Our crews branch service cables off insulated low-voltage mains outdoors, often while the main is live.
We need an insulation piercing tap connector that one fitter can hang on the main, load with the tap cable and tighten.

1. Volume: 200,000 a year.
2. Main cable: copper or aluminium, 4 AWG to 250 kcmil, 5.2 to 14.6 mm bare and 8 to 19.5 mm over the insulation. It may run through uncut or end at the connector.
3. Tap cable: 6 AWG to 4/0, 4.1 to 13.4 mm bare and 6 to 17.5 mm insulated, leaving to either side. Any tap must work with any main. Insulation is up to 2.4 mm thick.
4. Rating: 600 V, and 300 A on copper with conductors at 90 °C. It must survive 10 kA for one second.
5. It is fitted with the main live and the tap unloaded. No metal that a hand can touch may be live.
6. It stays out in rain for life without retightening. It must hold 4 kV for a minute under water, and cut cable ends must be covered.
7. The tap's opening must stay open while the fitter hand-tightens the connector on the main.
8. Fitters carry 1/2 and 5/8 inch sockets and a 17 mm open spanner, but no torque wrench. Tightening may take at most 100 N on a 200 mm wrench. Correct tightness must show afterwards, and the same tools must remove the connector.
9. As delivered: within 95 x 75 x 115 mm and 180 g.
10. The maker is a plastics moulder with a press shop. Mouldings and stampings get no machining afterwards, and assembly uses no glue.

The designer's answer:

**The worst pair of cables**

The hard case is the most unequal pair, a 14.6 mm core beside a 4.1 mm one. Clamping jaws that stay parallel would stop on the large core and leave the small one loose by 10.5 mm. The main must also enter sideways, because it may be uncut. The tap has a free end and can enter lengthwise.

The wrench limit allows 100 N x 0.2 m = 20 N m. I set the tightening torque at 18.1 N m, which is 90 N at the hand.

**One bolt, and a jaw that rocks**

Two bolts could close on each cable separately. But a second M8 bolt, nut and washer would add over 40 g and break the mass limit, and the fitter would tighten twice. One bolt between the cables works if the upper jaw can tilt. With the cables 33 mm apart, the worst pair needs atan(10.5/33) = 18°. The bolt slot allows 22° toward the tap and 20° toward the main.

The 33 mm spacing leaves 14.5 mm between the largest cables, enough for the 12 mm end of an insulating sleeve round the bolt.

The bolt is M8. At friction factors of 0.25 to 0.15, 18.1 N m gives 9 to 15 kN. An M10 would give only 7 kN at the high-friction end. An M6 could reach 20 kN, or 1,000 MPa on its 20.1 mm², and break.

A flat-topped jaw would tip the washer onto its edge. The crown is therefore an arc of 27 mm radius struck from the tilt axis, and the washer stays square to the bolt. Two flat tongues straddle the lower jaw. They stop it turning but let the upper jaw rock.

**Teeth that bite and then stop**

Each jaw carries two blades, one on either side of the bolt. Each blade has four teeth for the main and four for the tap, so the blade itself is the bridge. Its section between the groups is 2.5 x 12.2 mm. Four in parallel give 122 mm², or 2.5 A/mm² at 300 A. Blades of 5 mm would add about 43 g and break the mass limit.

I choose spring-hard C194 copper, tinned so that it can meet aluminium. C260 brass has less than half its conductivity. A fault of 10 kA would warm brass by about 150 K in a second, from 90 °C to past the 220 °C at which the polyamide round it melts. I estimate up to 325 MPa of bending at 9 kN, which leaves plain copper no margin, while C194 yields at about 450 MPa. At 15 kN the bending rises to 540 MPa and the blade takes a set at its edges, though the whole section gives only at 1.5 x 450 = 675 MPa.

The teeth are about 3.6 mm high, for 2.4 mm of insulation and the 0.8 mm skin of the seal that covers them. Teeth of 3.1 mm would stop 0.1 mm short of the core. A gullet lies on each cable's centre line, so the smallest core sits on two teeth. The points follow a hollow arc, and the outer ones meet first, after 20.3 mm of travel. The middle points are then still 0.7 mm apart, so a small core is not cut through.

**Covering the teeth until a cable presses**

Open teeth would be live at the tap side once the main is pierced. A greased EPDM seal covers each pair of blades with a 0.8 mm skin, which the teeth pierce only under a cable. Lips close round the puncture, and horns centre a small cable.

The bolt and spring are isolated. Two fences and the sleeve give them about 9 mm of creepage from the blades. The slot runs out past the washer and lets rain in, so the lower jaw has two drains.

**Keeping the tap's opening open**

A spring round the bolt lifts the upper jaw. Its rate is about 0.25 N/mm, so 7 mm of compression gives 1.7 N, more than the whole connector weighs. That cannot resist hand-tightening on the main, which would rock the jaw shut over the tap. A loose wedge would need another hand.

Instead, a spacer in the upper jaw has a lug that stands on two ledges of the lower jaw. Its root is 14 x 2 mm, a section modulus of 9.3 mm³. At about 140 MPa it breaks under 1.3 N m, which is 400 N at the ledges, 3.3 mm out. With the jaw fully rocked, the load moves toward the tip and about 140 N is enough. Finger torque of 0.2 N m gives 100 to 170 N in the bolt. The main, 16.5 mm from the bolt, takes more than half of it and the ledges at most about 80 N, so the lug survives that torque and yields to a wrench. The broken lug slides down the sloped ledges, clear of the cable.

**A head that shows it is tight**

A plastic head on the bolt has a 12.7 mm hexagon above a thin neck and a 15.8 mm hexagon below it. The neck is 12 mm outside and 9 mm inside, so 18.1 N m puts 78 MPa on it. The head is of PBT-GF30, which hardly takes up water. Moist polyamide is about a third weaker than dry, so a neck set for 90 N moist would take 135 N dry. The missing top shows that the joint is tight, and the lower hexagon undoes it. A plain bolt would depend on the fitter's feel.

**Carrying the bolt's force in plastic**

The jaws are flame-retardant PA6-GF30, cored and ribbed. The lower jaw is moulded over a bought M8 flange nut. The nut's 17.9 mm flange is wider than the 17 mm holding stub, so it could not go in from below. It bears on about 196 mm², at 46 MPa under 9 kN.

Above, a hardened 2.5 mm washer bridges the slot. A flat washer on an arc starts as a line contact and must bed in. That lets the jaw rock, but can't last: see point 6.

**Cable ends**

Greased polypropylene caps slide into grooves in the upper jaw and snap under them. All four channel ends have seats, so two caps suit either tap direction, and a through main simply has none. The cups are tall ovals, because the cable rises in them as the jaws close.

**Making and assembling it**

At 200,000 a year, dedicated tools suit every piece except the bought nut.

- **Plastic pieces:** injection moulded, with draft and grooves along the pull.
- **Seals:** moulded and cured.
- **Blades and washer:** stamped. Every third gullet is notched at a time, so the punches stay stout.
- **Bolt:** cold headed and thread rolled.
- **Spring:** coiled stainless wire.

Assembly is by pushing:

1. Mould the lower jaw over the nut.
2. Press two blades into each jaw, grease the teeth and stretch on the seals.
3. Push the spacer into the upper jaw.
4. Stand the spring in the lower jaw and lower the upper jaw over it.
5. Press the plastic head on the bolt, add the washer and run the bolt in.
6. Grease the caps and slide them on.

**Check against the brief**

1. Volume: the processes suit it, but capacity isn't shown. Cavities, cycle times and assembly time must be worked out for 800,000 blades and 400,000 seals a year.
2. Main: to be tested. The seal lips stand 17.4 mm apart, so a 19.5 mm cable must squash them on its way in. Two turns out give 19.9 mm but leave only 2 mm of bolt in the nut.
3. Tap: the opening is 20.2 mm between seals when level, and an estimated 17.9 mm when hand-tight on the smallest main. That leaves 0.4 mm for a 17.5 mm cable, and the broken lug clears it by about as little, so both are to be tested. So is the bite: the teeth have only about 0.4 mm beyond the thickest insulation and the skin, and they are slim enough that they might bend. At full rock they enter the smallest core by an estimated 0.45 mm a side.
4. Current: to be tested. The blades carry 2.5 A/mm². A fault of 10 kA is 82 A/mm². At 3.6 x 10⁻⁸ Ω m and 3.4 J/cm³K that warms them by about 70 K in a second, from 90 °C to 160 °C, and the polyamide round them melts at 220 °C. The contacts are unproven, both at 300 A and at 10 kA.
5. Touch: the outer metal is isolated. Its 9 mm of creepage is short for open air and relies on the seals. To be tested at 4 kV from the cables to the bolt, under water and after the heat cycling of point 6.
6. Water and life: lasting grip not met, the rest to be tested. At 9 kN the crown carries about 83 MPa with the washer sunk 0.5 mm, and it will creep. The washer must be coined to the arc and widened, by a sum for hot, moist polyamide and at a few grams, and the arc must run on as far as the washer reaches at full rock. The nut's seat, at 46 MPa, needs the same sum, and both need it at 15 kN too, where the seat carries 77 MPa. The bolt, nut and washer are only zinc plated, and a coating that lasts outdoors must be specified. Heat cycling must show that the grip lasts.
7. Tap opening: to be tested, as the lug's margin over fingers at full rock rests on estimated snap forces and on 0.2 N m at the fingers. At 0.35 N m the ledges would carry 140 N and the lug could snap, so finger torque on the 20 mm head must be measured and the root sized for it. The lug rests on about 3.5 mm² of ledge, or 115 MPa at 400 N, so the ledges may dent.
8. Tools: hexagons of 12.7, 15.8 and 17 mm suit the 12.7 and 15.9 mm sockets and the 17 mm spanner, provided that the drawings allow no oversize. The hand force is 90 N, or 99 N with an estimated 9% spread in shear torque. But PBT-GF30 is an estimated fifth stronger in frost, so a neck set for 90 N in mild weather takes 108 N there: not met. Shear trials of the material must give the neck a bore at which it breaks below 100 N in frost. Its spread is to be tested dry and moist, cold and hot, and so are the bite at its lowest torque and removal after years outdoors.
9. Size and mass: 83.6 x 65.4 x 101.5 mm is within 95 x 75 x 115 mm, met. The pieces weigh 160 g, but the caps hold about 25 cm³ of grease, or 22 g at 0.9 g/cm³. That makes 182 g against 180 g, before the wider washer of point 6 adds its few grams: not met. The cups must be made smaller or filled less, and still seal the cut ends.
10. Making: no machining of mouldings or stampings and no glue, met. The bolt and spring are no work for a moulder or press shop and must be ordered out.

**A creeping crown, a neck for frost and too much grease**

The changes in points 6, 8 and 9 aren't yet in the model that follows, and all three hold up its release.

design.py (build123d, millimetres) builds the pieces and their assembly, and ends with product, the parts list, where each made piece names the folder of its shop programs. Its other words: bodies: what moves as one, the first standing still; joins: how the copies of a body hold; joints: a tree, each at 0 in the pose drawn; after: joints that move first; holds_by: the pair that keeps a setting, or hand, or load; stops: copies that meet at the end of a range; followers: pushed along until they touch; springs: their two ends; order: each copy with the way it comes from, and how far; show: about six seconds of the product at work; stands: false if it is held, hung or bolted down; comes_out: pulls right out; bends: pressed aside as the other moves; limbs: a latch, tab or flap that bends as part of its piece; yearly: how many are made in a year; spec: the ratings, loads, sizes and flows of such a product; turn: leaves its place by turning; tools: tool points with their payload.

FILE: design.py
"""Insulation piercing tap connector: one M8 bolt, 600 V, main 4 AWG to 250 kcmil, tap 6 AWG to 4/0."""

from collections import namedtuple
from math import cos, hypot, radians, sin, tan

from build123d import *


DRAFT = 0.5
PRESS = 0.08  # interference of a fit in plastic
BITE = 0.25  # of each barb that holds such a fit
CRUSH, CRUSH_R = 0.2, 0.5  # height and radius of a crush rib

# Both jaws. Cables run along x, the tap at -y. A jaw's face is z = 0 and its back lies toward +z.
CHANNEL_Y = 16.5
CRADLE_R, CRADLE_DEPTH = 6.3, 6
WALL = 3
BOLT_HOLE = 8.4
POCKET_W, POCKET_Y = 13.6, 6.5  # coring between the blades
NOTCH_W, NOTCH_PITCH = 4.2, 6.5

# Blade: a gullet lies on the channel's centre line, so the smallest core is caught between four teeth
BLADE_T, BLADE_X = 2.5, 10.5
TEETH, TOOTH_PITCH, TOOTH_H = 4, 2.5, 4.85
TIP_Z, TIP_ARC_R = -2.4, 18  # the arc that the teeth's points lie on
TIP_R, ROOT_R = 0.15, 0.25
BLADE_Y, GROOVE_DEPTH, BARB_Z = CHANNEL_Y + TEETH * TOOTH_PITCH / 2, 14, 5.5
BLADE_BACK = [(BLADE_Y, 7), (16.5, 11), (7, GROOVE_DEPTH)]
TIP_LOSS = TIP_R * (hypot(1, 2 * TOOTH_H / TOOTH_PITCH) - 1)  # what the radius takes off a point
OUTER_TIP = ((TEETH - 1) * TOOTH_PITCH / 2) ** 2 / (2 * TIP_ARC_R) - TIP_Z - TIP_LOSS  # above the jaw's face

# Seal: a skin covers the greased teeth, and they come through it only where a cable presses on it
SEAL_X, SEAL_Y, SEAL_T = 14.4, 23.3, 2
SEAL_BED_R, SEAL_BED_Z, SEAL_SKIN = 12.5, -2.4, 0.8  # the cable's bed
SEAL_LIP_Y, SEAL_LIP_Z = 5.8, -3.8  # to each side of it
HORN_Y, HORN_Z, HORN_W = 7, -5.9, 3.4  # horns lead a small cable into the bed
SEAL_WINDOW = (14.6, 39)
SEAL_RIB, SEAL_RIB_W, SEAL_NIP = 1.65, 3.1, 0.7  # the nip is what a slit is smaller than its blade
SEAL_SLIT = BLADE_T - SEAL_NIP

# Lower jaw
LOWER_FACE = 34.5  # above the stub's end
LOWER_X, LOWER_Y, LOWER_PARTING, LOWER_R = 15.5, 24, 7, 1.5
HEEL_Y, HEEL_Z, HEEL_R = 18.5, 17.5, 3
ROOT_X, ROOT_Y, STUB_ROOT = 11.6, 9.5, 21
STUB_AF = 17  # at its root, for a 17 mm spanner
STUB_BORE = 10
LOWER_NOTCHES = [(11.2, 18), (8.6, 17.5), (8.6, 15.5)]  # inner end and floor, from the middle outward
NUT_SEAT, BOSS_R, SPRING_SEAT = 19, 11, 8  # the nut's flange, and the boss that is moulded round it
FENCE_X, FENCE_T, FENCE_H = 6.6, 1.2, 4.2  # two fences keep 9 mm of creepage between blades and spring
LOWER_FLOOR, DRAIN_Y, DRAIN = 16, 12.6, (5, 2.4)
LOWER_ROOF = [(21.3, LOWER_PARTING), (16.5, 15), (14.2, LOWER_FLOOR), (POCKET_Y, LOWER_FLOOR)]  # of the coring
# two ledges behind the spacer's legs carry its lug, so far out that the broken lug lies clear of the largest tap
LEDGE, LEDGE_X, LEDGE_Y, LEDGE_W, LEDGE_LAND = 1.2, 6.8, 26.1, 4.8, 0.8
LEDGE_SLOPE, WALL_DIP = 40, 1.2  # they slope into a dip in the front wall, where the tap tips the broken lug
SHUT_OFF = 3  # draft of their sides, along which the mould parts

# Upper jaw
UPPER_FACE = 59.5
UPPER_Y, UPPER_PARTING = 32.7, 4.5
CROWN, ARCH_R, ARCH_ANGLE, BROW_R = 20, 27, 24, 5
PIVOT_Z = CROWN - ARCH_R  # the arch is struck from the cables' centre, so the washer sits square as the jaw rocks
# degrees, for a 4 AWG main with the tap's port held open, and for 6 AWG on a 250 kcmil main; the slot runs out past the washer
ROCK = (-20, 22)
EAR_X, EAR_Z = 21, -4.7
SHOULDER_X, SHOULDER_Z, CROWN_X = 14.4, 8.5, 12.2
SKIRT_X, SKIRT_Y, SKIRT_Z = 18.4, 29, -19.7  # its back stands 5 off the lower jaw, to clear it at full rock
RIM_Z = -2  # low rim on the main's open side
EDGE_R = 0.8
UPPER_NOTCHES = [(9.6, 16.5), (8.8, 15.5), (7.6, 13.6)]  # inner end and floor, from the middle outward
DIMPLE_D, DIMPLE_Z, DIMPLE_DEPTH = 2.4, -1, 0.2
TONGUE_X, TONGUE_W, TONGUE_Z = 15.7, 12, -37.5
SEAT_X, KEYWAY_X, KEYWAY_W = 17.6, 15.6, 10  # the caps' seats
MOAT_X, MOAT_Y, MOAT_Z = 13.8, 24.6, 6  # coring round the blades' walls
ARCH_WALL = 3.5
RIB_W, RIB_POCKET, RIB_POCKET_Z = 14, 3, 2.5  # the rib over each tongue is cored
SLEEVE_Z, SLEEVE_WALL = -6, 1.4  # guides the jaw on the bolt and seats the spring

# Rigid end caps, one for each channel and at either end of it: the flange's back is x = 0, heights are the upper jaw's.
# They are filled with grease, which seals a cable's cut end
Cap = namedtuple("Cap", "y width top bottom end flange_top block_x catch barb pips")
TAP_CAP = Cap(y=-CHANNEL_Y, width=21, top=7.6, bottom=-23.6, end=38.8, flange_top=9.4, block_x=16, catch=EAR_Z, barb=0.7, pips=False)
MAIN_CAP = Cap(y=CHANNEL_Y, width=23.6, top=6.4, bottom=-30.2, end=44.8, flange_top=11, block_x=14.5, catch=RIM_Z, barb=0.5, pips=True)
CAP_WALL, CAP_PLAY, FUNNEL = 1.3, 0.2, 1  # the funnel leads a cable from the seal's bed into the cup
FLANGE_T, WING, WING_PLAY = 1.8, 2, 0.1  # wings run in the jaw's grooves and snap under them
BARB_ANGLE = 35  # a cap pulls off with about 50 N
PIP_D, PIP_L, PIP_ANGLE = 1.8, 3.6, 45

# Spacer: its back is y = 0, heights are the upper jaw's
SPACER_T, SPACER_W = 2.3, 21
LEG_Z, LEG_R, GAP_W = -29.5, 2.4, 7.8
STEM_W, STEM_Z, DOVETAIL = 20, -2, 1.2  # pressed into a dovetail in the skirt, which takes the lug's moment
LUG_W, LUG_L, LUG_ROOT, LUG_TIP = 14, 9.5, 2, 1  # long enough to stay on the ledges as the jaw rocks
LUG_Z = LOWER_FACE + LEDGE - UPPER_FACE

# Bolt M8, class 8.8: its head is tall, to spare the plastic socket, and its tip stays in the stub on all cables
BOLT_D, BOLT_L, PITCH, POINT = 8, 63, 1.25, 0.6
BOLT_AF, BOLT_HEAD_D, BOLT_HEAD_H, BOLT_CHAMFER = 12, 13.6, 8.5, 0.8

# Flange nut DIN 6923 M8
NUT_AF, NUT_H, NUT_FLANGE_D, NUT_FLANGE_T, NUT_CONE = 13, 8, 17.9, 1.2, 1.1
NUT_PLACE = Location((0, 0, NUT_SEAT), (180, 0, 30))  # in the lower jaw, with its flats toward the blades

# Washer
WASHER_D, WASHER_BORE, WASHER_T = 20.5, 8.4, 2.5

# Shear head: its rim is z = 0
RIM_GAP = 0.2  # the steel head bears on the washer, the plastic does not
LIP_D, LIP_H = 21.6, 0.9
CUP_D, CUP_TOP_D, CUP_H = 20.6, 19.8, 7.4
UNDO_AF, UNDO_D, UNDO_TOP = 15.8, 17.7, 11.4  # for a 5/8 inch socket
DRIVE_AF, DRIVE_D, HEAD_H = 12.7, 14.2, 19.3  # for a 1/2 inch socket
NECK_D, NECK_H = 12, 0.8
NECK_BORE, BORE_FLOOR = 9, 10.7  # the shear torque puts 78 MPa on the neck's wall
SOCKET_R = 0.6  # in the corners of the bolt's socket
HEAD_TURN = 12
SHEAR_TORQUE = 18.1  # N m, 160 in lb

# Opening spring
SPRING_D, SPRING_WIRE, SPRING_COILS, SPRING_FREE = 10, 0.6, 5.5, 34
SPRING_Z = LOWER_FACE - SPRING_SEAT
SPRING_L = UPPER_FACE + SLEEVE_Z - SPRING_Z

WASHER_Z = UPPER_FACE + CROWN
HEAD_Z = WASHER_Z + WASHER_T
STROKE = round(UPPER_FACE - LOWER_FACE - 2 * OUTER_TIP, 1)  # cables stop the jaws; at any rock the outer teeth meet before a core is cut
ROCK_AT = 9 * PITCH  # about the travel at which the teeth reach the cores of the most unequal cables
BACK_OFF = BOLT_L - HEAD_Z + LOWER_FACE - NUT_SEAT + NUT_H  # until the bolt leaves the nut


def lean(height):
    return abs(height) * tan(radians(DRAFT))


def turns(travel):
    """Degrees of the bolt for a travel of the upper jaw."""
    return 360 * travel / PITCH


def mirrored(half):
    """A whole outline from its right half."""
    return half + [(-u, v) for u, v in reversed(half)]


def drafted(width, depth, z0, z1, x=0, y=0, widen=False, corner=0):
    """A block that is width x depth at z0, and narrows or widens by the draft toward z1."""
    if widen:
        return drafted(width + 2 * lean(z1 - z0), depth + 2 * lean(z1 - z0), z1, z0, x, y, corner=corner)
    with BuildPart() as block:
        with BuildSketch(Plane((x, y, z0), x_dir=(1, 0, 0), z_dir=(0, 0, z1 - z0))):
            RectangleRounded(width, depth, corner) if corner else Rectangle(width, depth)
        extrude(amount=abs(z1 - z0), taper=DRAFT)
    return block.part


def cradles():
    """The two cable cradles in a jaw's face, seen along x."""
    with BuildSketch() as outline:
        with Locations((-CHANNEL_Y, CRADLE_DEPTH - CRADLE_R), (CHANNEL_Y, CRADLE_DEPTH - CRADLE_R)):
            Circle(CRADLE_R)
    return outline.sketch


def arch_z(y):
    """Height of the upper jaw's back: an arc that runs out in straight slopes."""
    a = radians(ARCH_ANGLE)
    if abs(y) < ARCH_R * sin(a):
        return PIVOT_Z + (ARCH_R**2 - y**2) ** 0.5
    return PIVOT_Z + ARCH_R / cos(a) - abs(y) * tan(a)


def grooves():
    """A jaw's two blade grooves: tight at the floor, which the blade's back bears on."""
    with BuildPart() as both:
        with BuildSketch(Plane.YZ):
            Polygon(*mirrored([(BLADE_Y + lean(GROOVE_DEPTH), 0), *BLADE_BACK]), align=None)
        extrude(amount=BLADE_X + BLADE_T, both=True)
        add([drafted(BLADE_T - PRESS, 4 * BLADE_Y, GROOVE_DEPTH, 0, x, widen=True) for x in (-BLADE_X, BLADE_X)], mode=Mode.INTERSECT)
    return both.part


def pockets(roof, boss):
    """The coring between a jaw's blades, under a roof of (y, z) points and round the bolt's boss."""
    end_y, end_z = roof[0]
    with BuildPart() as both:
        with BuildSketch(Plane.YZ):
            Polygon((end_y + lean(end_z), 0), *roof, (roof[-1][0] - lean(roof[-1][1]), 0), align=None)
        extrude(amount=POCKET_W, both=True)
        add(drafted(POCKET_W, 4 * BLADE_Y, 0, CROWN), mode=Mode.INTERSECT)
        mirror(about=Plane.XZ)
        add(boss, mode=Mode.SUBTRACT)
    return both.part


def notches(sizes):
    """Six notches down each edge of a jaw's back, which leave ribs over the blades."""
    return [
        drafted(2 * x, NOTCH_W, floor, CROWN + 1, side * 2 * x, end * (k + 0.5) * NOTCH_PITCH, widen=True, corner=1)
        for k, (x, floor) in enumerate(sizes) for side in (-1, 1) for end in (-1, 1)
    ]


def bolt_slot(top, wall=0):
    """The upper jaw's bolt passage, flared across the cables so that the jaw can rock; with a wall, its sleeve."""
    with BuildPart() as slot:
        for z in (SLEEVE_Z, top):
            front, rear = (BOLT_D / 2 / cos(radians(a)) + (z - PIVOT_Z) * tan(radians(abs(a))) for a in ROCK)
            with BuildSketch(Plane((0, (rear - front) / 2, z))):
                SlotOverall(front + rear + 2 * wall, BOLT_HOLE + 2 * (wall + lean(z - SLEEVE_Z)), rotation=90)
        loft()
    return slot.part


def dovetail(play=0):
    """The section of the spacer's stem, with its back on y = 0."""
    with BuildSketch() as section:
        Polygon(*mirrored([(STEM_W / 2 + play, -SPACER_T), (STEM_W / 2 + play - DOVETAIL, 0)]), align=None)
    return section.sketch


def make_upper_jaw():
    def off(z):
        return lean(z - UPPER_PARTING)

    # two tongues straddle the lower jaw and keep the jaws in line
    with BuildPart() as tongues:
        with BuildSketch(Plane.YZ):
            Polygon(*mirrored([(TONGUE_W / 2 - lean(TONGUE_Z), TONGUE_Z), (TONGUE_W / 2, 0)]), align=None)
            fillet(vertices().group_by(Axis.Y)[0], TONGUE_W / 2 - 1)
        extrude(amount=EAR_X, both=True)
        add(drafted(2 * SEAT_X, 2 * TONGUE_W, UPPER_PARTING, TONGUE_Z - 1), mode=Mode.INTERSECT)
        add(drafted(2 * EAR_X, RIB_W, UPPER_PARTING, EAR_Z))
        add(drafted(2 * TONGUE_X, 2 * TONGUE_W, 0, TONGUE_Z - 1, widen=True), mode=Mode.SUBTRACT)

    with BuildPart() as moat:
        add(drafted(2 * TONGUE_X, 2 * (SKIRT_Y + off(0)), 0, MOAT_Z))
        for width, depth, y in (
            (2 * MOAT_X, 2 * MOAT_Y, 0),  # the blades' walls
            *[(2 * EAR_X, KEYWAY_W + WALL, y) for y in (-CHANNEL_Y, CHANNEL_Y)],  # behind the keyways
        ):
            add(drafted(width, depth, 0, MOAT_Z, y=y, widen=True), mode=Mode.SUBTRACT)

    with BuildPart() as jaw:
        # seen along the cables: arch, skirt and rim
        with BuildSketch(Plane.YZ):
            arch_y = ARCH_R * sin(radians(ARCH_ANGLE))
            brow_y = UPPER_Y - off(arch_z(UPPER_Y))
            with BuildLine():
                ThreePointArc((-arch_y, arch_z(arch_y)), (0, CROWN), (arch_y, arch_z(arch_y)))
                Polyline(
                    (arch_y, arch_z(arch_y)), (brow_y, arch_z(brow_y)), (UPPER_Y, UPPER_PARTING),
                    (UPPER_Y - off(RIM_Z), RIM_Z), (SKIRT_Y + off(RIM_Z), RIM_Z), (SKIRT_Y + off(0), 0),
                    (-SKIRT_Y - off(0), 0), (-SKIRT_Y - off(SKIRT_Z), SKIRT_Z), (-UPPER_Y + off(SKIRT_Z), SKIRT_Z),
                    (-UPPER_Y, UPPER_PARTING), (-brow_y, arch_z(brow_y)), (-arch_y, arch_z(arch_y)),
                )
            make_face()
            fillet([v for v in vertices() if abs(v.X) > SKIRT_Y and v.Y > UPPER_PARTING + 1], BROW_R)
        extrude(amount=EAR_X + 1, both=True)
        # seen from the front: skirt, ears and shoulders
        with BuildSketch(Plane.XZ):
            Polygon(*mirrored([
                (SKIRT_X - off(SKIRT_Z - 1), SKIRT_Z - 1), (SKIRT_X - off(EAR_Z), EAR_Z), (EAR_X - off(EAR_Z), EAR_Z),
                (EAR_X, UPPER_PARTING), (SHOULDER_X, SHOULDER_Z), (CROWN_X, CROWN + 1),
            ]), align=None)
        extrude(amount=UPPER_Y + 1, both=True, mode=Mode.INTERSECT)
        fillet([e for e in jaw.edges() if e.center().Z > SHOULDER_Z + 0.1 and abs(e.center().X) > BLADE_X], EDGE_R)
        plan = [drafted(2 * EAR_X, 2 * UPPER_Y, UPPER_PARTING, z, corner=EDGE_R) for z in (SKIRT_Z - 1, CROWN + 1)]
        add(plan[0] + plan[1], mode=Mode.INTERSECT)
        add(tongues)
        with BuildSketch(Plane.YZ):
            add(cradles())
        extrude(amount=EAR_X + 1, both=True, mode=Mode.SUBTRACT)
        # a seat at each end of each channel: room for the cup, grooves for the wings, a keyway, and room for the barbs
        for cap in (TAP_CAP, MAIN_CAP):
            for side in (-1, 1):
                for x0, x1, width, z0, ends in (
                    (SEAT_X, EAR_X + 1, cap.width + 2 * CAP_PLAY, UPPER_PARTING, (SHOULDER_Z, EAR_Z - 1)),
                    (SEAT_X, SEAT_X + FLANGE_T + WING_PLAY, cap.width + 2 * (WING + WING_PLAY), UPPER_PARTING, (SHOULDER_Z, EAR_Z - 1)),
                    (KEYWAY_X, EAR_X, KEYWAY_W, UPPER_PARTING, (SHOULDER_Z, EAR_Z - 1)),
                    (SEAT_X - off(cap.catch), EAR_X + 1, cap.width + 2 * (WING + cap.barb + CAP_PLAY), cap.catch, (SKIRT_Z - 1,)),
                ):
                    add([drafted(x1 - x0, width, z0, z, side * (x0 + x1) / 2, cap.y, widen=True) for z in ends], mode=Mode.SUBTRACT)
        add(notches(UPPER_NOTCHES), mode=Mode.SUBTRACT)
        add(grooves(), mode=Mode.SUBTRACT)
        add(pockets([(y, arch_z(y) - ARCH_WALL) for y in (MOAT_Y + 1, arch_y, POCKET_Y)], bolt_slot(CROWN, WALL)), mode=Mode.SUBTRACT)
        add(moat, mode=Mode.SUBTRACT)
        rib_y = (TAP_CAP.width - MAIN_CAP.width) / 4
        add([drafted(RIB_POCKET, RIB_POCKET, EAR_Z, RIB_POCKET_Z, side * (EAR_X - 1), rib_y) for side in (-1, 1)], mode=Mode.SUBTRACT)
        add(bolt_slot(1, SLEEVE_WALL))
        add(bolt_slot(CROWN + 1), mode=Mode.SUBTRACT)
        # the spacer's dovetail, tight at its end
        with BuildSketch(Plane((0, -SKIRT_Y, STEM_Z))):
            add(dovetail(-PRESS / 2))
        extrude(amount=SKIRT_Z - STEM_Z, taper=-DRAFT, mode=Mode.SUBTRACT)
        with BuildSketch(Plane.XZ.offset(UPPER_Y - DIMPLE_DEPTH)):
            with Locations((0, DIMPLE_Z)):
                Circle(DIMPLE_D / 2)
        extrude(amount=DIMPLE_DEPTH, taper=-60, mode=Mode.SUBTRACT)
    return jaw.part


def ledge_sides():
    """The lower jaw's two ledges, seen along y."""
    with BuildSketch() as both:
        with Locations((-LEDGE_X, LOWER_PARTING), (LEDGE_X, LOWER_PARTING)):
            Trapezoid(LEDGE_W, LOWER_PARTING + LEDGE, 90 - SHUT_OFF, rotation=180, align=(Align.CENTER, Align.MIN))
    return both.sketch


def make_lower_jaw():
    foot_y = LEDGE_LAND + (LEDGE + WALL_DIP) / tan(radians(LEDGE_SLOPE)) - LEDGE_Y
    with BuildPart() as ledges:
        with BuildSketch(Plane.YZ):
            Polygon(
                (-LEDGE_Y, 0), (-LEDGE_Y, -LEDGE), (LEDGE_LAND - LEDGE_Y, -LEDGE), (foot_y, WALL_DIP),
                (foot_y, LOWER_PARTING), (-LOWER_Y, LOWER_PARTING), align=None,
            )
        extrude(amount=LOWER_X, both=True)
        with BuildSketch(Plane.XZ):
            add(ledge_sides())
        extrude(amount=LEDGE_Y + 1, mode=Mode.INTERSECT)

    with BuildPart() as jaw:
        # the back tapers both ways from the parting, and the walls stand on it
        with BuildSketch(Plane.YZ):
            Polygon(*mirrored([(LOWER_Y, LOWER_PARTING), (HEEL_Y, HEEL_Z), (ROOT_Y, STUB_ROOT)]), align=None)
            fillet(vertices().group_by(Axis.Y)[1], HEEL_R)
        extrude(amount=LOWER_X + 1, both=True)
        with BuildSketch(Plane.XZ):
            Polygon(*mirrored([(LOWER_X, LOWER_PARTING), (ROOT_X, STUB_ROOT + 1)]), align=None)
        extrude(amount=LOWER_Y + 1, both=True, mode=Mode.INTERSECT)
        fillet([e for e in jaw.edges() if abs(e.center().X) > ROOT_X - 1 and abs(e.center().Y) > ROOT_Y + 1], LOWER_R)
        add(drafted(2 * LOWER_X, 2 * LOWER_Y, LOWER_PARTING, 0, corner=LOWER_R))
        add(drafted(SEAL_WINDOW[0], 2 * WALL, WALL_DIP, 0, y=-LOWER_Y, widen=True), mode=Mode.SUBTRACT)
        add(ledges)
        with BuildSketch(Plane.YZ):
            add(cradles())
        extrude(amount=LOWER_X + 1, both=True, mode=Mode.SUBTRACT)
        add(notches(LOWER_NOTCHES), mode=Mode.SUBTRACT)
        add(grooves(), mode=Mode.SUBTRACT)
        # the coring runs through over the nut's boss, between two fences, and drains at each end
        boss = Pos(0, 0, SPRING_SEAT) * Solid.make_cone(BOSS_R, BOSS_R + lean(STUB_ROOT), STUB_ROOT)
        add(pockets(LOWER_ROOF, boss), mode=Mode.SUBTRACT)
        add(drafted(2 * FENCE_X - FENCE_T, 2 * DRAIN_Y, 0, SPRING_SEAT), mode=Mode.SUBTRACT)
        add([drafted(FENCE_T, 2 * (POCKET_Y - lean(LOWER_FLOOR)), 0, -FENCE_H, x) for x in (-FENCE_X, FENCE_X)])
        add([drafted(*DRAIN, LOWER_FLOOR, STUB_ROOT, y=y, widen=True, corner=1) for y in (-DRAIN_Y, DRAIN_Y)], mode=Mode.SUBTRACT)
        # stub, and the room of the nut, which is moulded in with its flange toward the stub
        with BuildSketch(Plane.XY.offset(HEEL_Z)):
            RegularPolygon(STUB_AF / 2 + lean(STUB_ROOT - HEEL_Z), 6, major_radius=False)
        extrude(amount=LOWER_FACE - HEEL_Z, taper=DRAFT)
        add(NUT_PLACE * nut_body(), mode=Mode.SUBTRACT)
        for diameter, z0, z1 in ((STUB_BORE, NUT_SEAT, LOWER_FACE), (BOLT_HOLE, NUT_SEAT - NUT_H, SPRING_SEAT)):
            with BuildSketch(Plane.XY.offset(z0)):
                Circle(diameter / 2)
            extrude(amount=z1 - z0, taper=-DRAFT, mode=Mode.SUBTRACT)
    return jaw.part


def blade_corners():
    """The blade's outline as (y, z, radius): one group of teeth for each cable, on a common back."""
    teeth = []
    for k in range(2 * TEETH + 1):
        y = (k - TEETH) * TOOTH_PITCH / 2
        z = TIP_Z - y**2 / (2 * TIP_ARC_R)
        teeth.append((CHANNEL_Y + y, z, TIP_R) if k % 2 else (CHANNEL_Y + y, z + TOOTH_H, ROOT_R))
    barb = [(BLADE_Y, BARB_Z - 0.5, TIP_R), (BLADE_Y + BITE + lean(BARB_Z), BARB_Z, TIP_R)]
    half = teeth + barb + [(y, z, 1) for y, z in BLADE_BACK]
    return half + [(-y, z, r) for y, z, r in reversed(half)]


def make_blade():
    with BuildPart() as blade:
        with BuildSketch(Plane.YZ):
            Polygon(*[corner[:2] for corner in blade_corners()], align=None)
            for y, z, radius in blade_corners():
                fillet(vertices().sort_by_distance((y, z))[0], radius)
        extrude(amount=BLADE_T / 2, both=True)
    return blade.part


def beds(radius):
    """Circles about the centres of the seal's two beds, seen along x."""
    with BuildSketch() as both:
        with Locations((-CHANNEL_Y, SEAL_BED_Z - SEAL_BED_R), (CHANNEL_Y, SEAL_BED_Z - SEAL_BED_R)):
            Circle(radius)
    return both.sketch


def make_seal():
    with BuildPart() as tooth_rooms:
        with BuildSketch(Plane.YZ):
            with GridLocations(2 * CHANNEL_Y, 0, 2, 1):
                Rectangle(TEETH * TOOTH_PITCH - SEAL_NIP, CRADLE_DEPTH)
            add(beds(SEAL_BED_R + SEAL_SKIN), mode=Mode.SUBTRACT)
        extrude(amount=SEAL_SLIT / 2, both=True)

    with BuildPart() as seal:
        with BuildSketch(Plane.YZ):
            add(cradles())
            split(bisect_by=Plane.XZ, keep=Keep.BOTTOM)
            Polygon(*mirrored([
                (HORN_Y + 1.5, -SEAL_T), (CHANNEL_Y - SEAL_LIP_Y, SEAL_LIP_Z), (CHANNEL_Y + SEAL_LIP_Y + 0.5, SEAL_LIP_Z), (SEAL_Y, 0),
            ]), align=None)
        extrude(amount=SEAL_X, both=True)
        # the horns are staggered, so that those of the two seals pass each other
        for x in (-SEAL_X, SEAL_WINDOW[0] / 2):
            with BuildSketch(Plane.YZ.offset(x)):
                Polygon((HORN_Y - 1.5, 0), (HORN_Y, HORN_Z), (CHANNEL_Y, HORN_Z), (CHANNEL_Y, 0), align=None)
                mirror(about=Plane.YZ)
            extrude(amount=HORN_W)
        with BuildSketch(Plane.YZ):
            add(beds(SEAL_BED_R))
        extrude(amount=SEAL_X, both=True, mode=Mode.SUBTRACT)
        # window, bridged at each end by a bar that lies under the spacer's lug
        with BuildSketch():
            RectangleRounded(*SEAL_WINDOW, 1.5)
        extrude(amount=CRADLE_R, mode=Mode.SUBTRACT)
        with BuildSketch():
            Rectangle(SEAL_WINDOW[0], 2 * SEAL_Y)
        extrude(amount=HORN_Z, mode=Mode.SUBTRACT)
        # two ribs are squeezed into the grooves over the blades' bridges
        with BuildSketch():
            with GridLocations(2 * BLADE_X, 0, 2, 1):
                Rectangle(SEAL_RIB_W, 2 * CHANNEL_Y)
        extrude(amount=SEAL_RIB)
        # slits grip the blades, and end under the skin at the teeth
        with BuildSketch(Plane.XY.offset(SEAL_RIB)):
            with GridLocations(2 * BLADE_X, 0, 2, 1):
                Rectangle(SEAL_SLIT, 2 * BLADE_Y - SEAL_NIP)
        extrude(amount=CRADLE_R, mode=Mode.SUBTRACT)
        with GridLocations(2 * BLADE_X, 0, 2, 1):
            add(tooth_rooms, mode=Mode.SUBTRACT)
    return seal.part


def make_spacer():
    with BuildPart() as spacer:
        with BuildSketch(Plane.XZ):
            Polygon(*mirrored([(GAP_W / 2, LUG_Z), (GAP_W / 2, LEG_Z), (SPACER_W / 2, LEG_Z), (SPACER_W / 2, SKIRT_Z - 1), (STEM_W / 2, SKIRT_Z)]), align=None)
            fillet(vertices().group_by(Axis.Y)[0], LEG_R)
        extrude(amount=SPACER_T)
        # stem, with a barb at each edge
        for z, play in ((SKIRT_Z, 0), (STEM_Z - 4.5, 0), (STEM_Z - 4, BITE), (STEM_Z, 0)):
            with BuildSketch(Plane.XY.offset(z)):
                add(dovetail(play))
        loft(ruled=True)
        # the lug stands on the lower jaw's ledges, and keeps the tap's channel open until the wrench snaps its root
        for y, thickness in ((0, LUG_ROOT), (LUG_L, LUG_TIP)):
            with BuildSketch(Plane.XZ.offset(-y)):
                with Locations((0, LUG_Z + lean(y))):
                    Rectangle(LUG_W - 2 * lean(y), thickness, align=(Align.CENTER, Align.MIN))
        loft()
    return spacer.part


def pip():
    """A round-ended ejector pad beside the cup."""
    with BuildPart() as pad:
        with BuildSketch():
            Circle(PIP_D / 2)
        extrude(amount=PIP_L, taper=2 * DRAFT)
        fillet(edges().sort_by(Axis.Z)[-1], PIP_D / 3)
    return pad.part


def make_cap(cap):
    height, middle, length = cap.top - cap.bottom, (cap.top + cap.bottom) / 2, cap.end - SEAT_X
    wing, crest = cap.width / 2 + WING, cap.catch - cap.barb / tan(radians(BARB_ANGLE))
    with BuildPart() as part:
        # a hollow block behind the flange rests on the jaw's shoulder
        for wall, mode in ((0, Mode.ADD), (CAP_WALL, Mode.SUBTRACT)):
            with BuildSketch(Plane.YZ):
                with Locations((0, cap.flange_top - 0.3 - wall)):
                    RectangleRounded(cap.width - 3 - 2 * wall, cap.flange_top - UPPER_PARTING, 2 - wall, align=(Align.CENTER, Align.MAX))
            extrude(amount=cap.block_x - SEAT_X, taper=-DRAFT if wall else DRAFT, mode=mode)
        with BuildSketch(Plane.XZ):
            Polygon((SHOULDER_X - SEAT_X, SHOULDER_Z), (SHOULDER_X - SEAT_X, UPPER_PARTING - 1), (EAR_X - SEAT_X, UPPER_PARTING - 1), (EAR_X - SEAT_X, UPPER_PARTING), align=None)
        extrude(amount=wing, both=True, mode=Mode.SUBTRACT)
        # flange with wings, and barbs that the cup's flat sides let give
        with BuildSketch(Plane.YZ):
            Polygon(*mirrored([
                (cap.width / 2, crest - 6), (wing + cap.barb, crest - 0.5), (wing + cap.barb, crest), (wing, cap.catch), (wing, cap.flange_top),
            ]), align=None)
            fillet(vertices().group_by(Axis.Y)[-1], 3)
            with Locations((0, middle)):
                SlotOverall(height + 2 * FUNNEL, cap.width + FUNNEL, rotation=90)
        extrude(amount=FLANGE_T)
        # oval cup: the cable rises in it as the jaws close
        with BuildSketch(Plane.YZ.offset(FLANGE_T)):
            with Locations((0, middle)):
                SlotOverall(height, cap.width, rotation=90)
        extrude(amount=length - FLANGE_T, taper=DRAFT)
        fillet(faces().sort_by(Axis.X)[-1].edges(), EDGE_R)
        if cap.pips:
            with Locations(Plane.YZ.offset(FLANGE_T) * Pos(0, cap.top - cap.width / 2)):
                with PolarLocations(cap.width / 2 + PIP_D / 4, 2, 90 - PIP_ANGLE, 2 * PIP_ANGLE, endpoint=True):
                    add(pip())
        with BuildSketch(Plane.YZ):
            with Locations((0, middle)):
                SlotOverall(height - 2 * CAP_WALL, cap.width - 2 * CAP_WALL, rotation=90)
        extrude(amount=length - CAP_WALL, taper=DRAFT, mode=Mode.SUBTRACT)
        with BuildSketch(Plane.YZ):
            with Locations((0, middle - FUNNEL / 2)):
                SlotOverall(height - 2 * CAP_WALL + FUNNEL, cap.width - 2 * CAP_WALL + FUNNEL, rotation=90)
        extrude(amount=FLANGE_T, taper=35, mode=Mode.SUBTRACT)
    return part.part


def make_tap_cap():
    return make_cap(TAP_CAP)


def make_main_cap():
    return make_cap(MAIN_CAP)


def make_shear_head():
    neck = UNDO_TOP + NECK_H / 2
    with BuildPart() as head:
        # the two hexagons have round corners, and the neck between them is a notch
        with BuildSketch(Plane.XZ):
            Polygon(
                (0, CUP_H), (UNDO_D / 2, CUP_H), (UNDO_D / 2, UNDO_TOP - 0.2), (NECK_D / 2, UNDO_TOP), (NECK_D / 2, UNDO_TOP + NECK_H),
                (DRIVE_D / 2, UNDO_TOP + NECK_H + 0.2), (DRIVE_D / 2, HEAD_H), (0, HEAD_H), align=None,
            )
        revolve(axis=Axis.Z)
        for flats, z0, z1 in ((UNDO_AF, CUP_H, neck), (DRIVE_AF, neck, HEAD_H)):
            with BuildSketch(Plane.XY.offset(z0)):
                Circle(LIP_D / 2)
                RegularPolygon(flats / 2, 6, major_radius=False, mode=Mode.SUBTRACT)
            extrude(amount=z1 - z0, mode=Mode.SUBTRACT)
        with BuildSketch(Plane.XZ):
            Polygon(
                (0, 0), (LIP_D / 2, 0), (LIP_D / 2, LIP_H), (CUP_D / 2, LIP_H + 0.2), (CUP_TOP_D / 2, CUP_H), (NECK_D / 2, CUP_H + 0.3), (0, CUP_H + 0.3), align=None,
            )
            fillet(vertices().sort_by_distance((CUP_TOP_D / 2, CUP_H))[0], 0.5)
        revolve(axis=Axis.Z)
        # the bolt's socket, with a crush rib on each flat
        with BuildSketch():
            RegularPolygon((BOLT_AF - PRESS) / 2, 6, major_radius=False)
            fillet(vertices(), SOCKET_R)
        extrude(amount=BOLT_HEAD_H - RIM_GAP, mode=Mode.SUBTRACT)
        with BuildSketch(Plane.XY.offset(BOLT_CHAMFER)):
            with PolarLocations(BOLT_AF / 2 - CRUSH + CRUSH_R, 6, 30):
                Circle(CRUSH_R)
        extrude(amount=BOLT_HEAD_H - RIM_GAP - BOLT_CHAMFER)
        with BuildSketch(Plane.XY.offset(HEAD_H)):
            Circle(NECK_BORE / 2 + lean(HEAD_H - neck))
        extrude(amount=BORE_FLOOR - HEAD_H, taper=DRAFT, mode=Mode.SUBTRACT)
    return head.part


def make_washer():
    with BuildPart() as washer:
        with BuildSketch():
            Circle(WASHER_D / 2)
            Circle(WASHER_BORE / 2, mode=Mode.SUBTRACT)
        extrude(amount=WASHER_T)
    return washer.part


def make_spring():
    with BuildPart() as spring:
        with BuildSketch():
            Circle(SPRING_D / 2)
            Circle(SPRING_D / 2 - SPRING_WIRE, mode=Mode.SUBTRACT)
        extrude(amount=SPRING_L)
    return spring.part


def bolt_head():
    """Half the section of the bolt's head as it is upset, from the shank to the axis."""
    r = BOLT_HEAD_D / 2
    return [(r - BOLT_CHAMFER, 0), (r, BOLT_CHAMFER / 2), (r, BOLT_HEAD_H - BOLT_CHAMFER), (r - 1.5 * BOLT_CHAMFER, BOLT_HEAD_H), (0, BOLT_HEAD_H)]


def make_bolt():
    with BuildPart() as bolt:
        with BuildSketch(Plane.XZ):
            Polygon((0, -BOLT_L), (BOLT_D / 2 - POINT, -BOLT_L), (BOLT_D / 2, POINT - BOLT_L), (BOLT_D / 2, 0), *bolt_head(), align=None)
        revolve(axis=Axis.Z)
        with BuildSketch():
            RegularPolygon(BOLT_AF / 2, 6, major_radius=False)
        extrude(amount=BOLT_L, both=True, mode=Mode.INTERSECT)
    return bolt.part


def nut_body():
    with BuildPart() as body:
        with BuildSketch():
            RegularPolygon(NUT_AF / 2, 6, major_radius=False)
        extrude(amount=NUT_H)
        with BuildSketch(Plane.XZ):
            Polygon((0, 0), (NUT_FLANGE_D / 2, 0), (NUT_FLANGE_D / 2, NUT_FLANGE_T), (NUT_AF / 2 - 0.1, NUT_FLANGE_T + NUT_CONE), (0, NUT_FLANGE_T + NUT_CONE), align=None)
        revolve(axis=Axis.Z)
    return body.part


def make_nut():
    with BuildPart() as nut:
        add(nut_body())
        Hole(BOLT_D / 2)
    return nut.part


if __name__ == "__main__":
    blade, seal = make_blade(), make_seal()
    lower, upper = Location((0, 0, LOWER_FACE), (0, 180, 0)), Location((0, 0, UPPER_FACE))
    head = Location((0, 0, HEAD_Z), (0, 0, HEAD_TURN))
    assembly = Compound(children=[
        lower * make_lower_jaw(),  # Lower jaw-1
        upper * make_upper_jaw(),  # Upper jaw-1
        *[jaw * Pos(x, 0, 0) * blade for jaw in (lower, upper) for x in (-BLADE_X, BLADE_X)],  # Blade
        *[jaw * seal for jaw in (lower, upper)],  # Seal
        lower * NUT_PLACE * make_nut(),  # Nut-1
        Pos(0, 0, SPRING_Z) * make_spring(),  # Spring-1
        upper * Pos(0, -SKIRT_Y, 0) * make_spacer(),  # Spacer-1
        upper * Location((-SEAT_X, TAP_CAP.y, 0), (0, 0, 180)) * make_tap_cap(),  # Tap cap-1
        upper * Pos(SEAT_X, MAIN_CAP.y, 0) * make_main_cap(),  # Main cap-1
        Pos(0, 0, WASHER_Z) * make_washer(),  # Washer-1
        head * make_bolt(),  # Bolt-1
        head * Pos(0, 0, RIM_GAP) * make_shear_head(),  # Shear head-1
    ])

product = {
    "name": "Insulation piercing tap connector",
    "yearly": 200000,
    "pieces": {
        "Lower jaw": {"folder": "lower_jaw", "material": "PA6-GF30 V0", "finish": "black plastic"},
        "Upper jaw": {"folder": "upper_jaw", "material": "PA6-GF30 V0", "finish": "black plastic"},
        "Blade": {"folder": "blade", "material": "copper C194", "finish": "tin"},
        "Seal": {"folder": "seal", "material": "rubber EPDM", "finish": "black rubber"},
        "Spacer": {"folder": "spacer", "material": "PA6-GF30", "finish": "#d8101c plastic"},
        "Tap cap": {"folder": "tap_cap", "material": "PP V0", "finish": "black plastic"},
        "Main cap": {"folder": "main_cap", "material": "PP V0", "finish": "black plastic"},
        "Shear head": {"folder": "shear_head", "material": "PBT-GF30", "finish": "#e4e8d8 plastic"},
        "Washer": {"folder": "washer", "material": "steel C45", "finish": "zinc steel"},
        "Spring": {"folder": "spring", "material": "stainless steel 304", "finish": "stainless steel"},
        "Bolt": {"folder": "bolt", "material": "bolt steel 23MnB4", "finish": "zinc steel",
                 "threads": [{"male": True, "d": BOLT_D, "pitch": PITCH, "from": [0, 0, -BOLT_L], "to": [0, 0, -2 * PITCH]}]},
        "Nut": {"bought": "flange nut M8, smooth, class 8, zinc plated, DIN 6923", "material": "steel, class 8", "finish": "zinc steel", "grams": 7.9,
                "threads": [{"male": False, "d": BOLT_D, "pitch": PITCH, "from": [0, 0, 0], "to": [0, 0, NUT_H]}]},
    },
    "bodies": {
        "lower": ["Lower jaw-1", "Blade-1", "Blade-2", "Seal-1", "Nut-1"],
        "upper": ["Upper jaw-1", "Blade-3", "Blade-4", "Seal-2", "Spacer-1", "Tap cap-1", "Main cap-1"],
        "screw": ["Bolt-1", "Shear head-1", "Washer-1"],
    },
    "joins": [
        *[[f"Blade-{n}", jaw, "press"] for n, jaw in ((1, "Lower jaw-1"), (2, "Lower jaw-1"), (3, "Upper jaw-1"), (4, "Upper jaw-1"))],
        *[[f"Seal-{(n + 1) // 2}", f"Blade-{n}", "press"] for n in (1, 2, 3, 4)],  # stretched on
        ["Lower jaw-1", "Nut-1", "overmould"],
        ["Shear head-1", "Bolt-1", "press"],
        ["Spacer-1", "Upper jaw-1", "press"],
        ["Tap cap-1", "Upper jaw-1", "snap"],
        ["Main cap-1", "Upper jaw-1", "snap"],  # both pull off by hand, and a main that runs through has none
    ],
    "joints": [
        {"name": "bolt", "type": "screw", "on": "lower", "moves": "screw", "at": [0, 0, HEAD_Z], "axis": [0, 0, 1], "pitch": PITCH, "range": [turns(-STROKE), turns(BACK_OFF)], "comes_out": True},
        {"name": "jaw", "type": "turn-slide", "on": "lower", "moves": "upper", "at": [0, 0, UPPER_FACE + PIVOT_Z], "axis": [0, 0, 1], "about": [1, 0, 0],
         "range": {"slide": [-STROKE, BACK_OFF], "turn": list(ROCK)}, "after": {"bolt": turns(-ROCK_AT)}, "holds_by": "load"},
    ],
    "followers": [
        {"joint": "jaw.slide", "between": ["Upper jaw-1", "Washer-1"], "toward": 1},
        {"joint": "lug", "between": ["lug", "Lower jaw-1"], "toward": -1},
    ],
    "limbs": [{"name": "lug", "of": "Spacer-1", "box": [[-LUG_W, 0, LUG_Z - 1], [LUG_W, LUG_L + 1, LUG_Z + LUG_ROOT + 1]],
               "at": [0, -SKIRT_Y, UPPER_FACE + LUG_Z + LUG_ROOT], "axis": [1, 0, 0], "range": [0, 96]}],
    "stops": [{"joint": "jaw.slide", "at": -STROKE, "between": ["Blade-3", "Blade-2"]}],
    "bends": [["Seal-1", "Seal-2"]],  # on the smallest cables the seals' lips and horns press each other aside
    "springs": [{"copy": "Spring-1", "from": ["lower", [0, 0, SPRING_Z]], "to": ["upper", [0, 0, SPRING_Z + SPRING_L]]}],
    "order": [
        {"put": ["Nut-1"]},
        {"put": ["Lower jaw-1"], "from": [0, 0, 1], "travel": 30},  # moulded over it
        {"put": ["Blade-1", "Blade-2"], "from": [0, 0, 1], "travel": 25},
        {"put": ["Seal-1"], "from": [0, 0, 1], "travel": 15},
        {"put": ["Spring-1"], "from": [0, 0, 1], "travel": 15},
        {"group": "upper jaw", "steps": [
            {"put": ["Upper jaw-1"]},
            {"put": ["Blade-3", "Blade-4"], "from": [0, 0, -1], "travel": 55},
            {"put": ["Seal-2"], "from": [0, 0, -1], "travel": 45},
            {"put": ["Spacer-1"], "from": [0, 0, -1], "travel": 40},
        ]},
        {"put": ["@upper jaw"], "from": [0, 0, 1], "travel": 45},
        {"group": "bolt", "steps": [
            {"put": ["Bolt-1"]},
            {"put": ["Shear head-1"], "from": [0, 0, 1], "travel": 10},
            {"put": ["Washer-1"], "from": [0, 0, -1], "travel": 70},
        ]},
        {"put": ["@bolt"], "from": [0, 0, 1], "travel": 70},
        {"put": ["Tap cap-1", "Main cap-1"], "from": [0, 0, 1], "travel": 45},  # teeth and caps are greased first; the grease is no piece
    ],
    "show": [
        {"move": {"bolt": turns(-ROCK_AT)}, "seconds": 2},
        {"move": {"jaw.turn": ROCK[1]}, "seconds": 0.5},
        {"move": {"jaw.turn": ROCK[0]}, "seconds": 0.7},
        {"move": {"jaw.turn": 0}, "seconds": 0.4},
        {"move": {"bolt": turns(-STROKE)}, "seconds": 1},
        {"move": {"bolt": 0}, "seconds": 2},
    ],
    "stands": False,
    "spec": {
        "size": [MAIN_CAP.end + TAP_CAP.end, 2 * UPPER_Y, HEAD_Z + RIM_GAP + HEAD_H], "grams": 160,
        "volts": 600, "amps": 300, "hz": 60, "ka": 10, "watts_lost": 2.8,
        "mates": [["Shear head-1", "hexagon 1/2 inch"], ["Lower jaw-1", "hexagon 17"], ["Seal-1", "main cable 4 AWG to 250 kcmil"], ["Tap cap-1", "tap cable 6 AWG to 4/0"]],
        "swap": {"pull": [0, -1, 0], "grip": "Upper jaw-1", "release": "bolt", "live": True, "tools": True},  # with no load on the tap
        "work": [{"drive": "bolt", "by": "motor", "out": "jaw.slide", "travel": STROKE, "newtons": 9000, "rated": 1000 * SHEAR_TORQUE}],  # an impact wrench, or a spanner
        "loads": [{"joint": "bolt", "newton_metres": SHEAR_TORQUE}],
    },
}
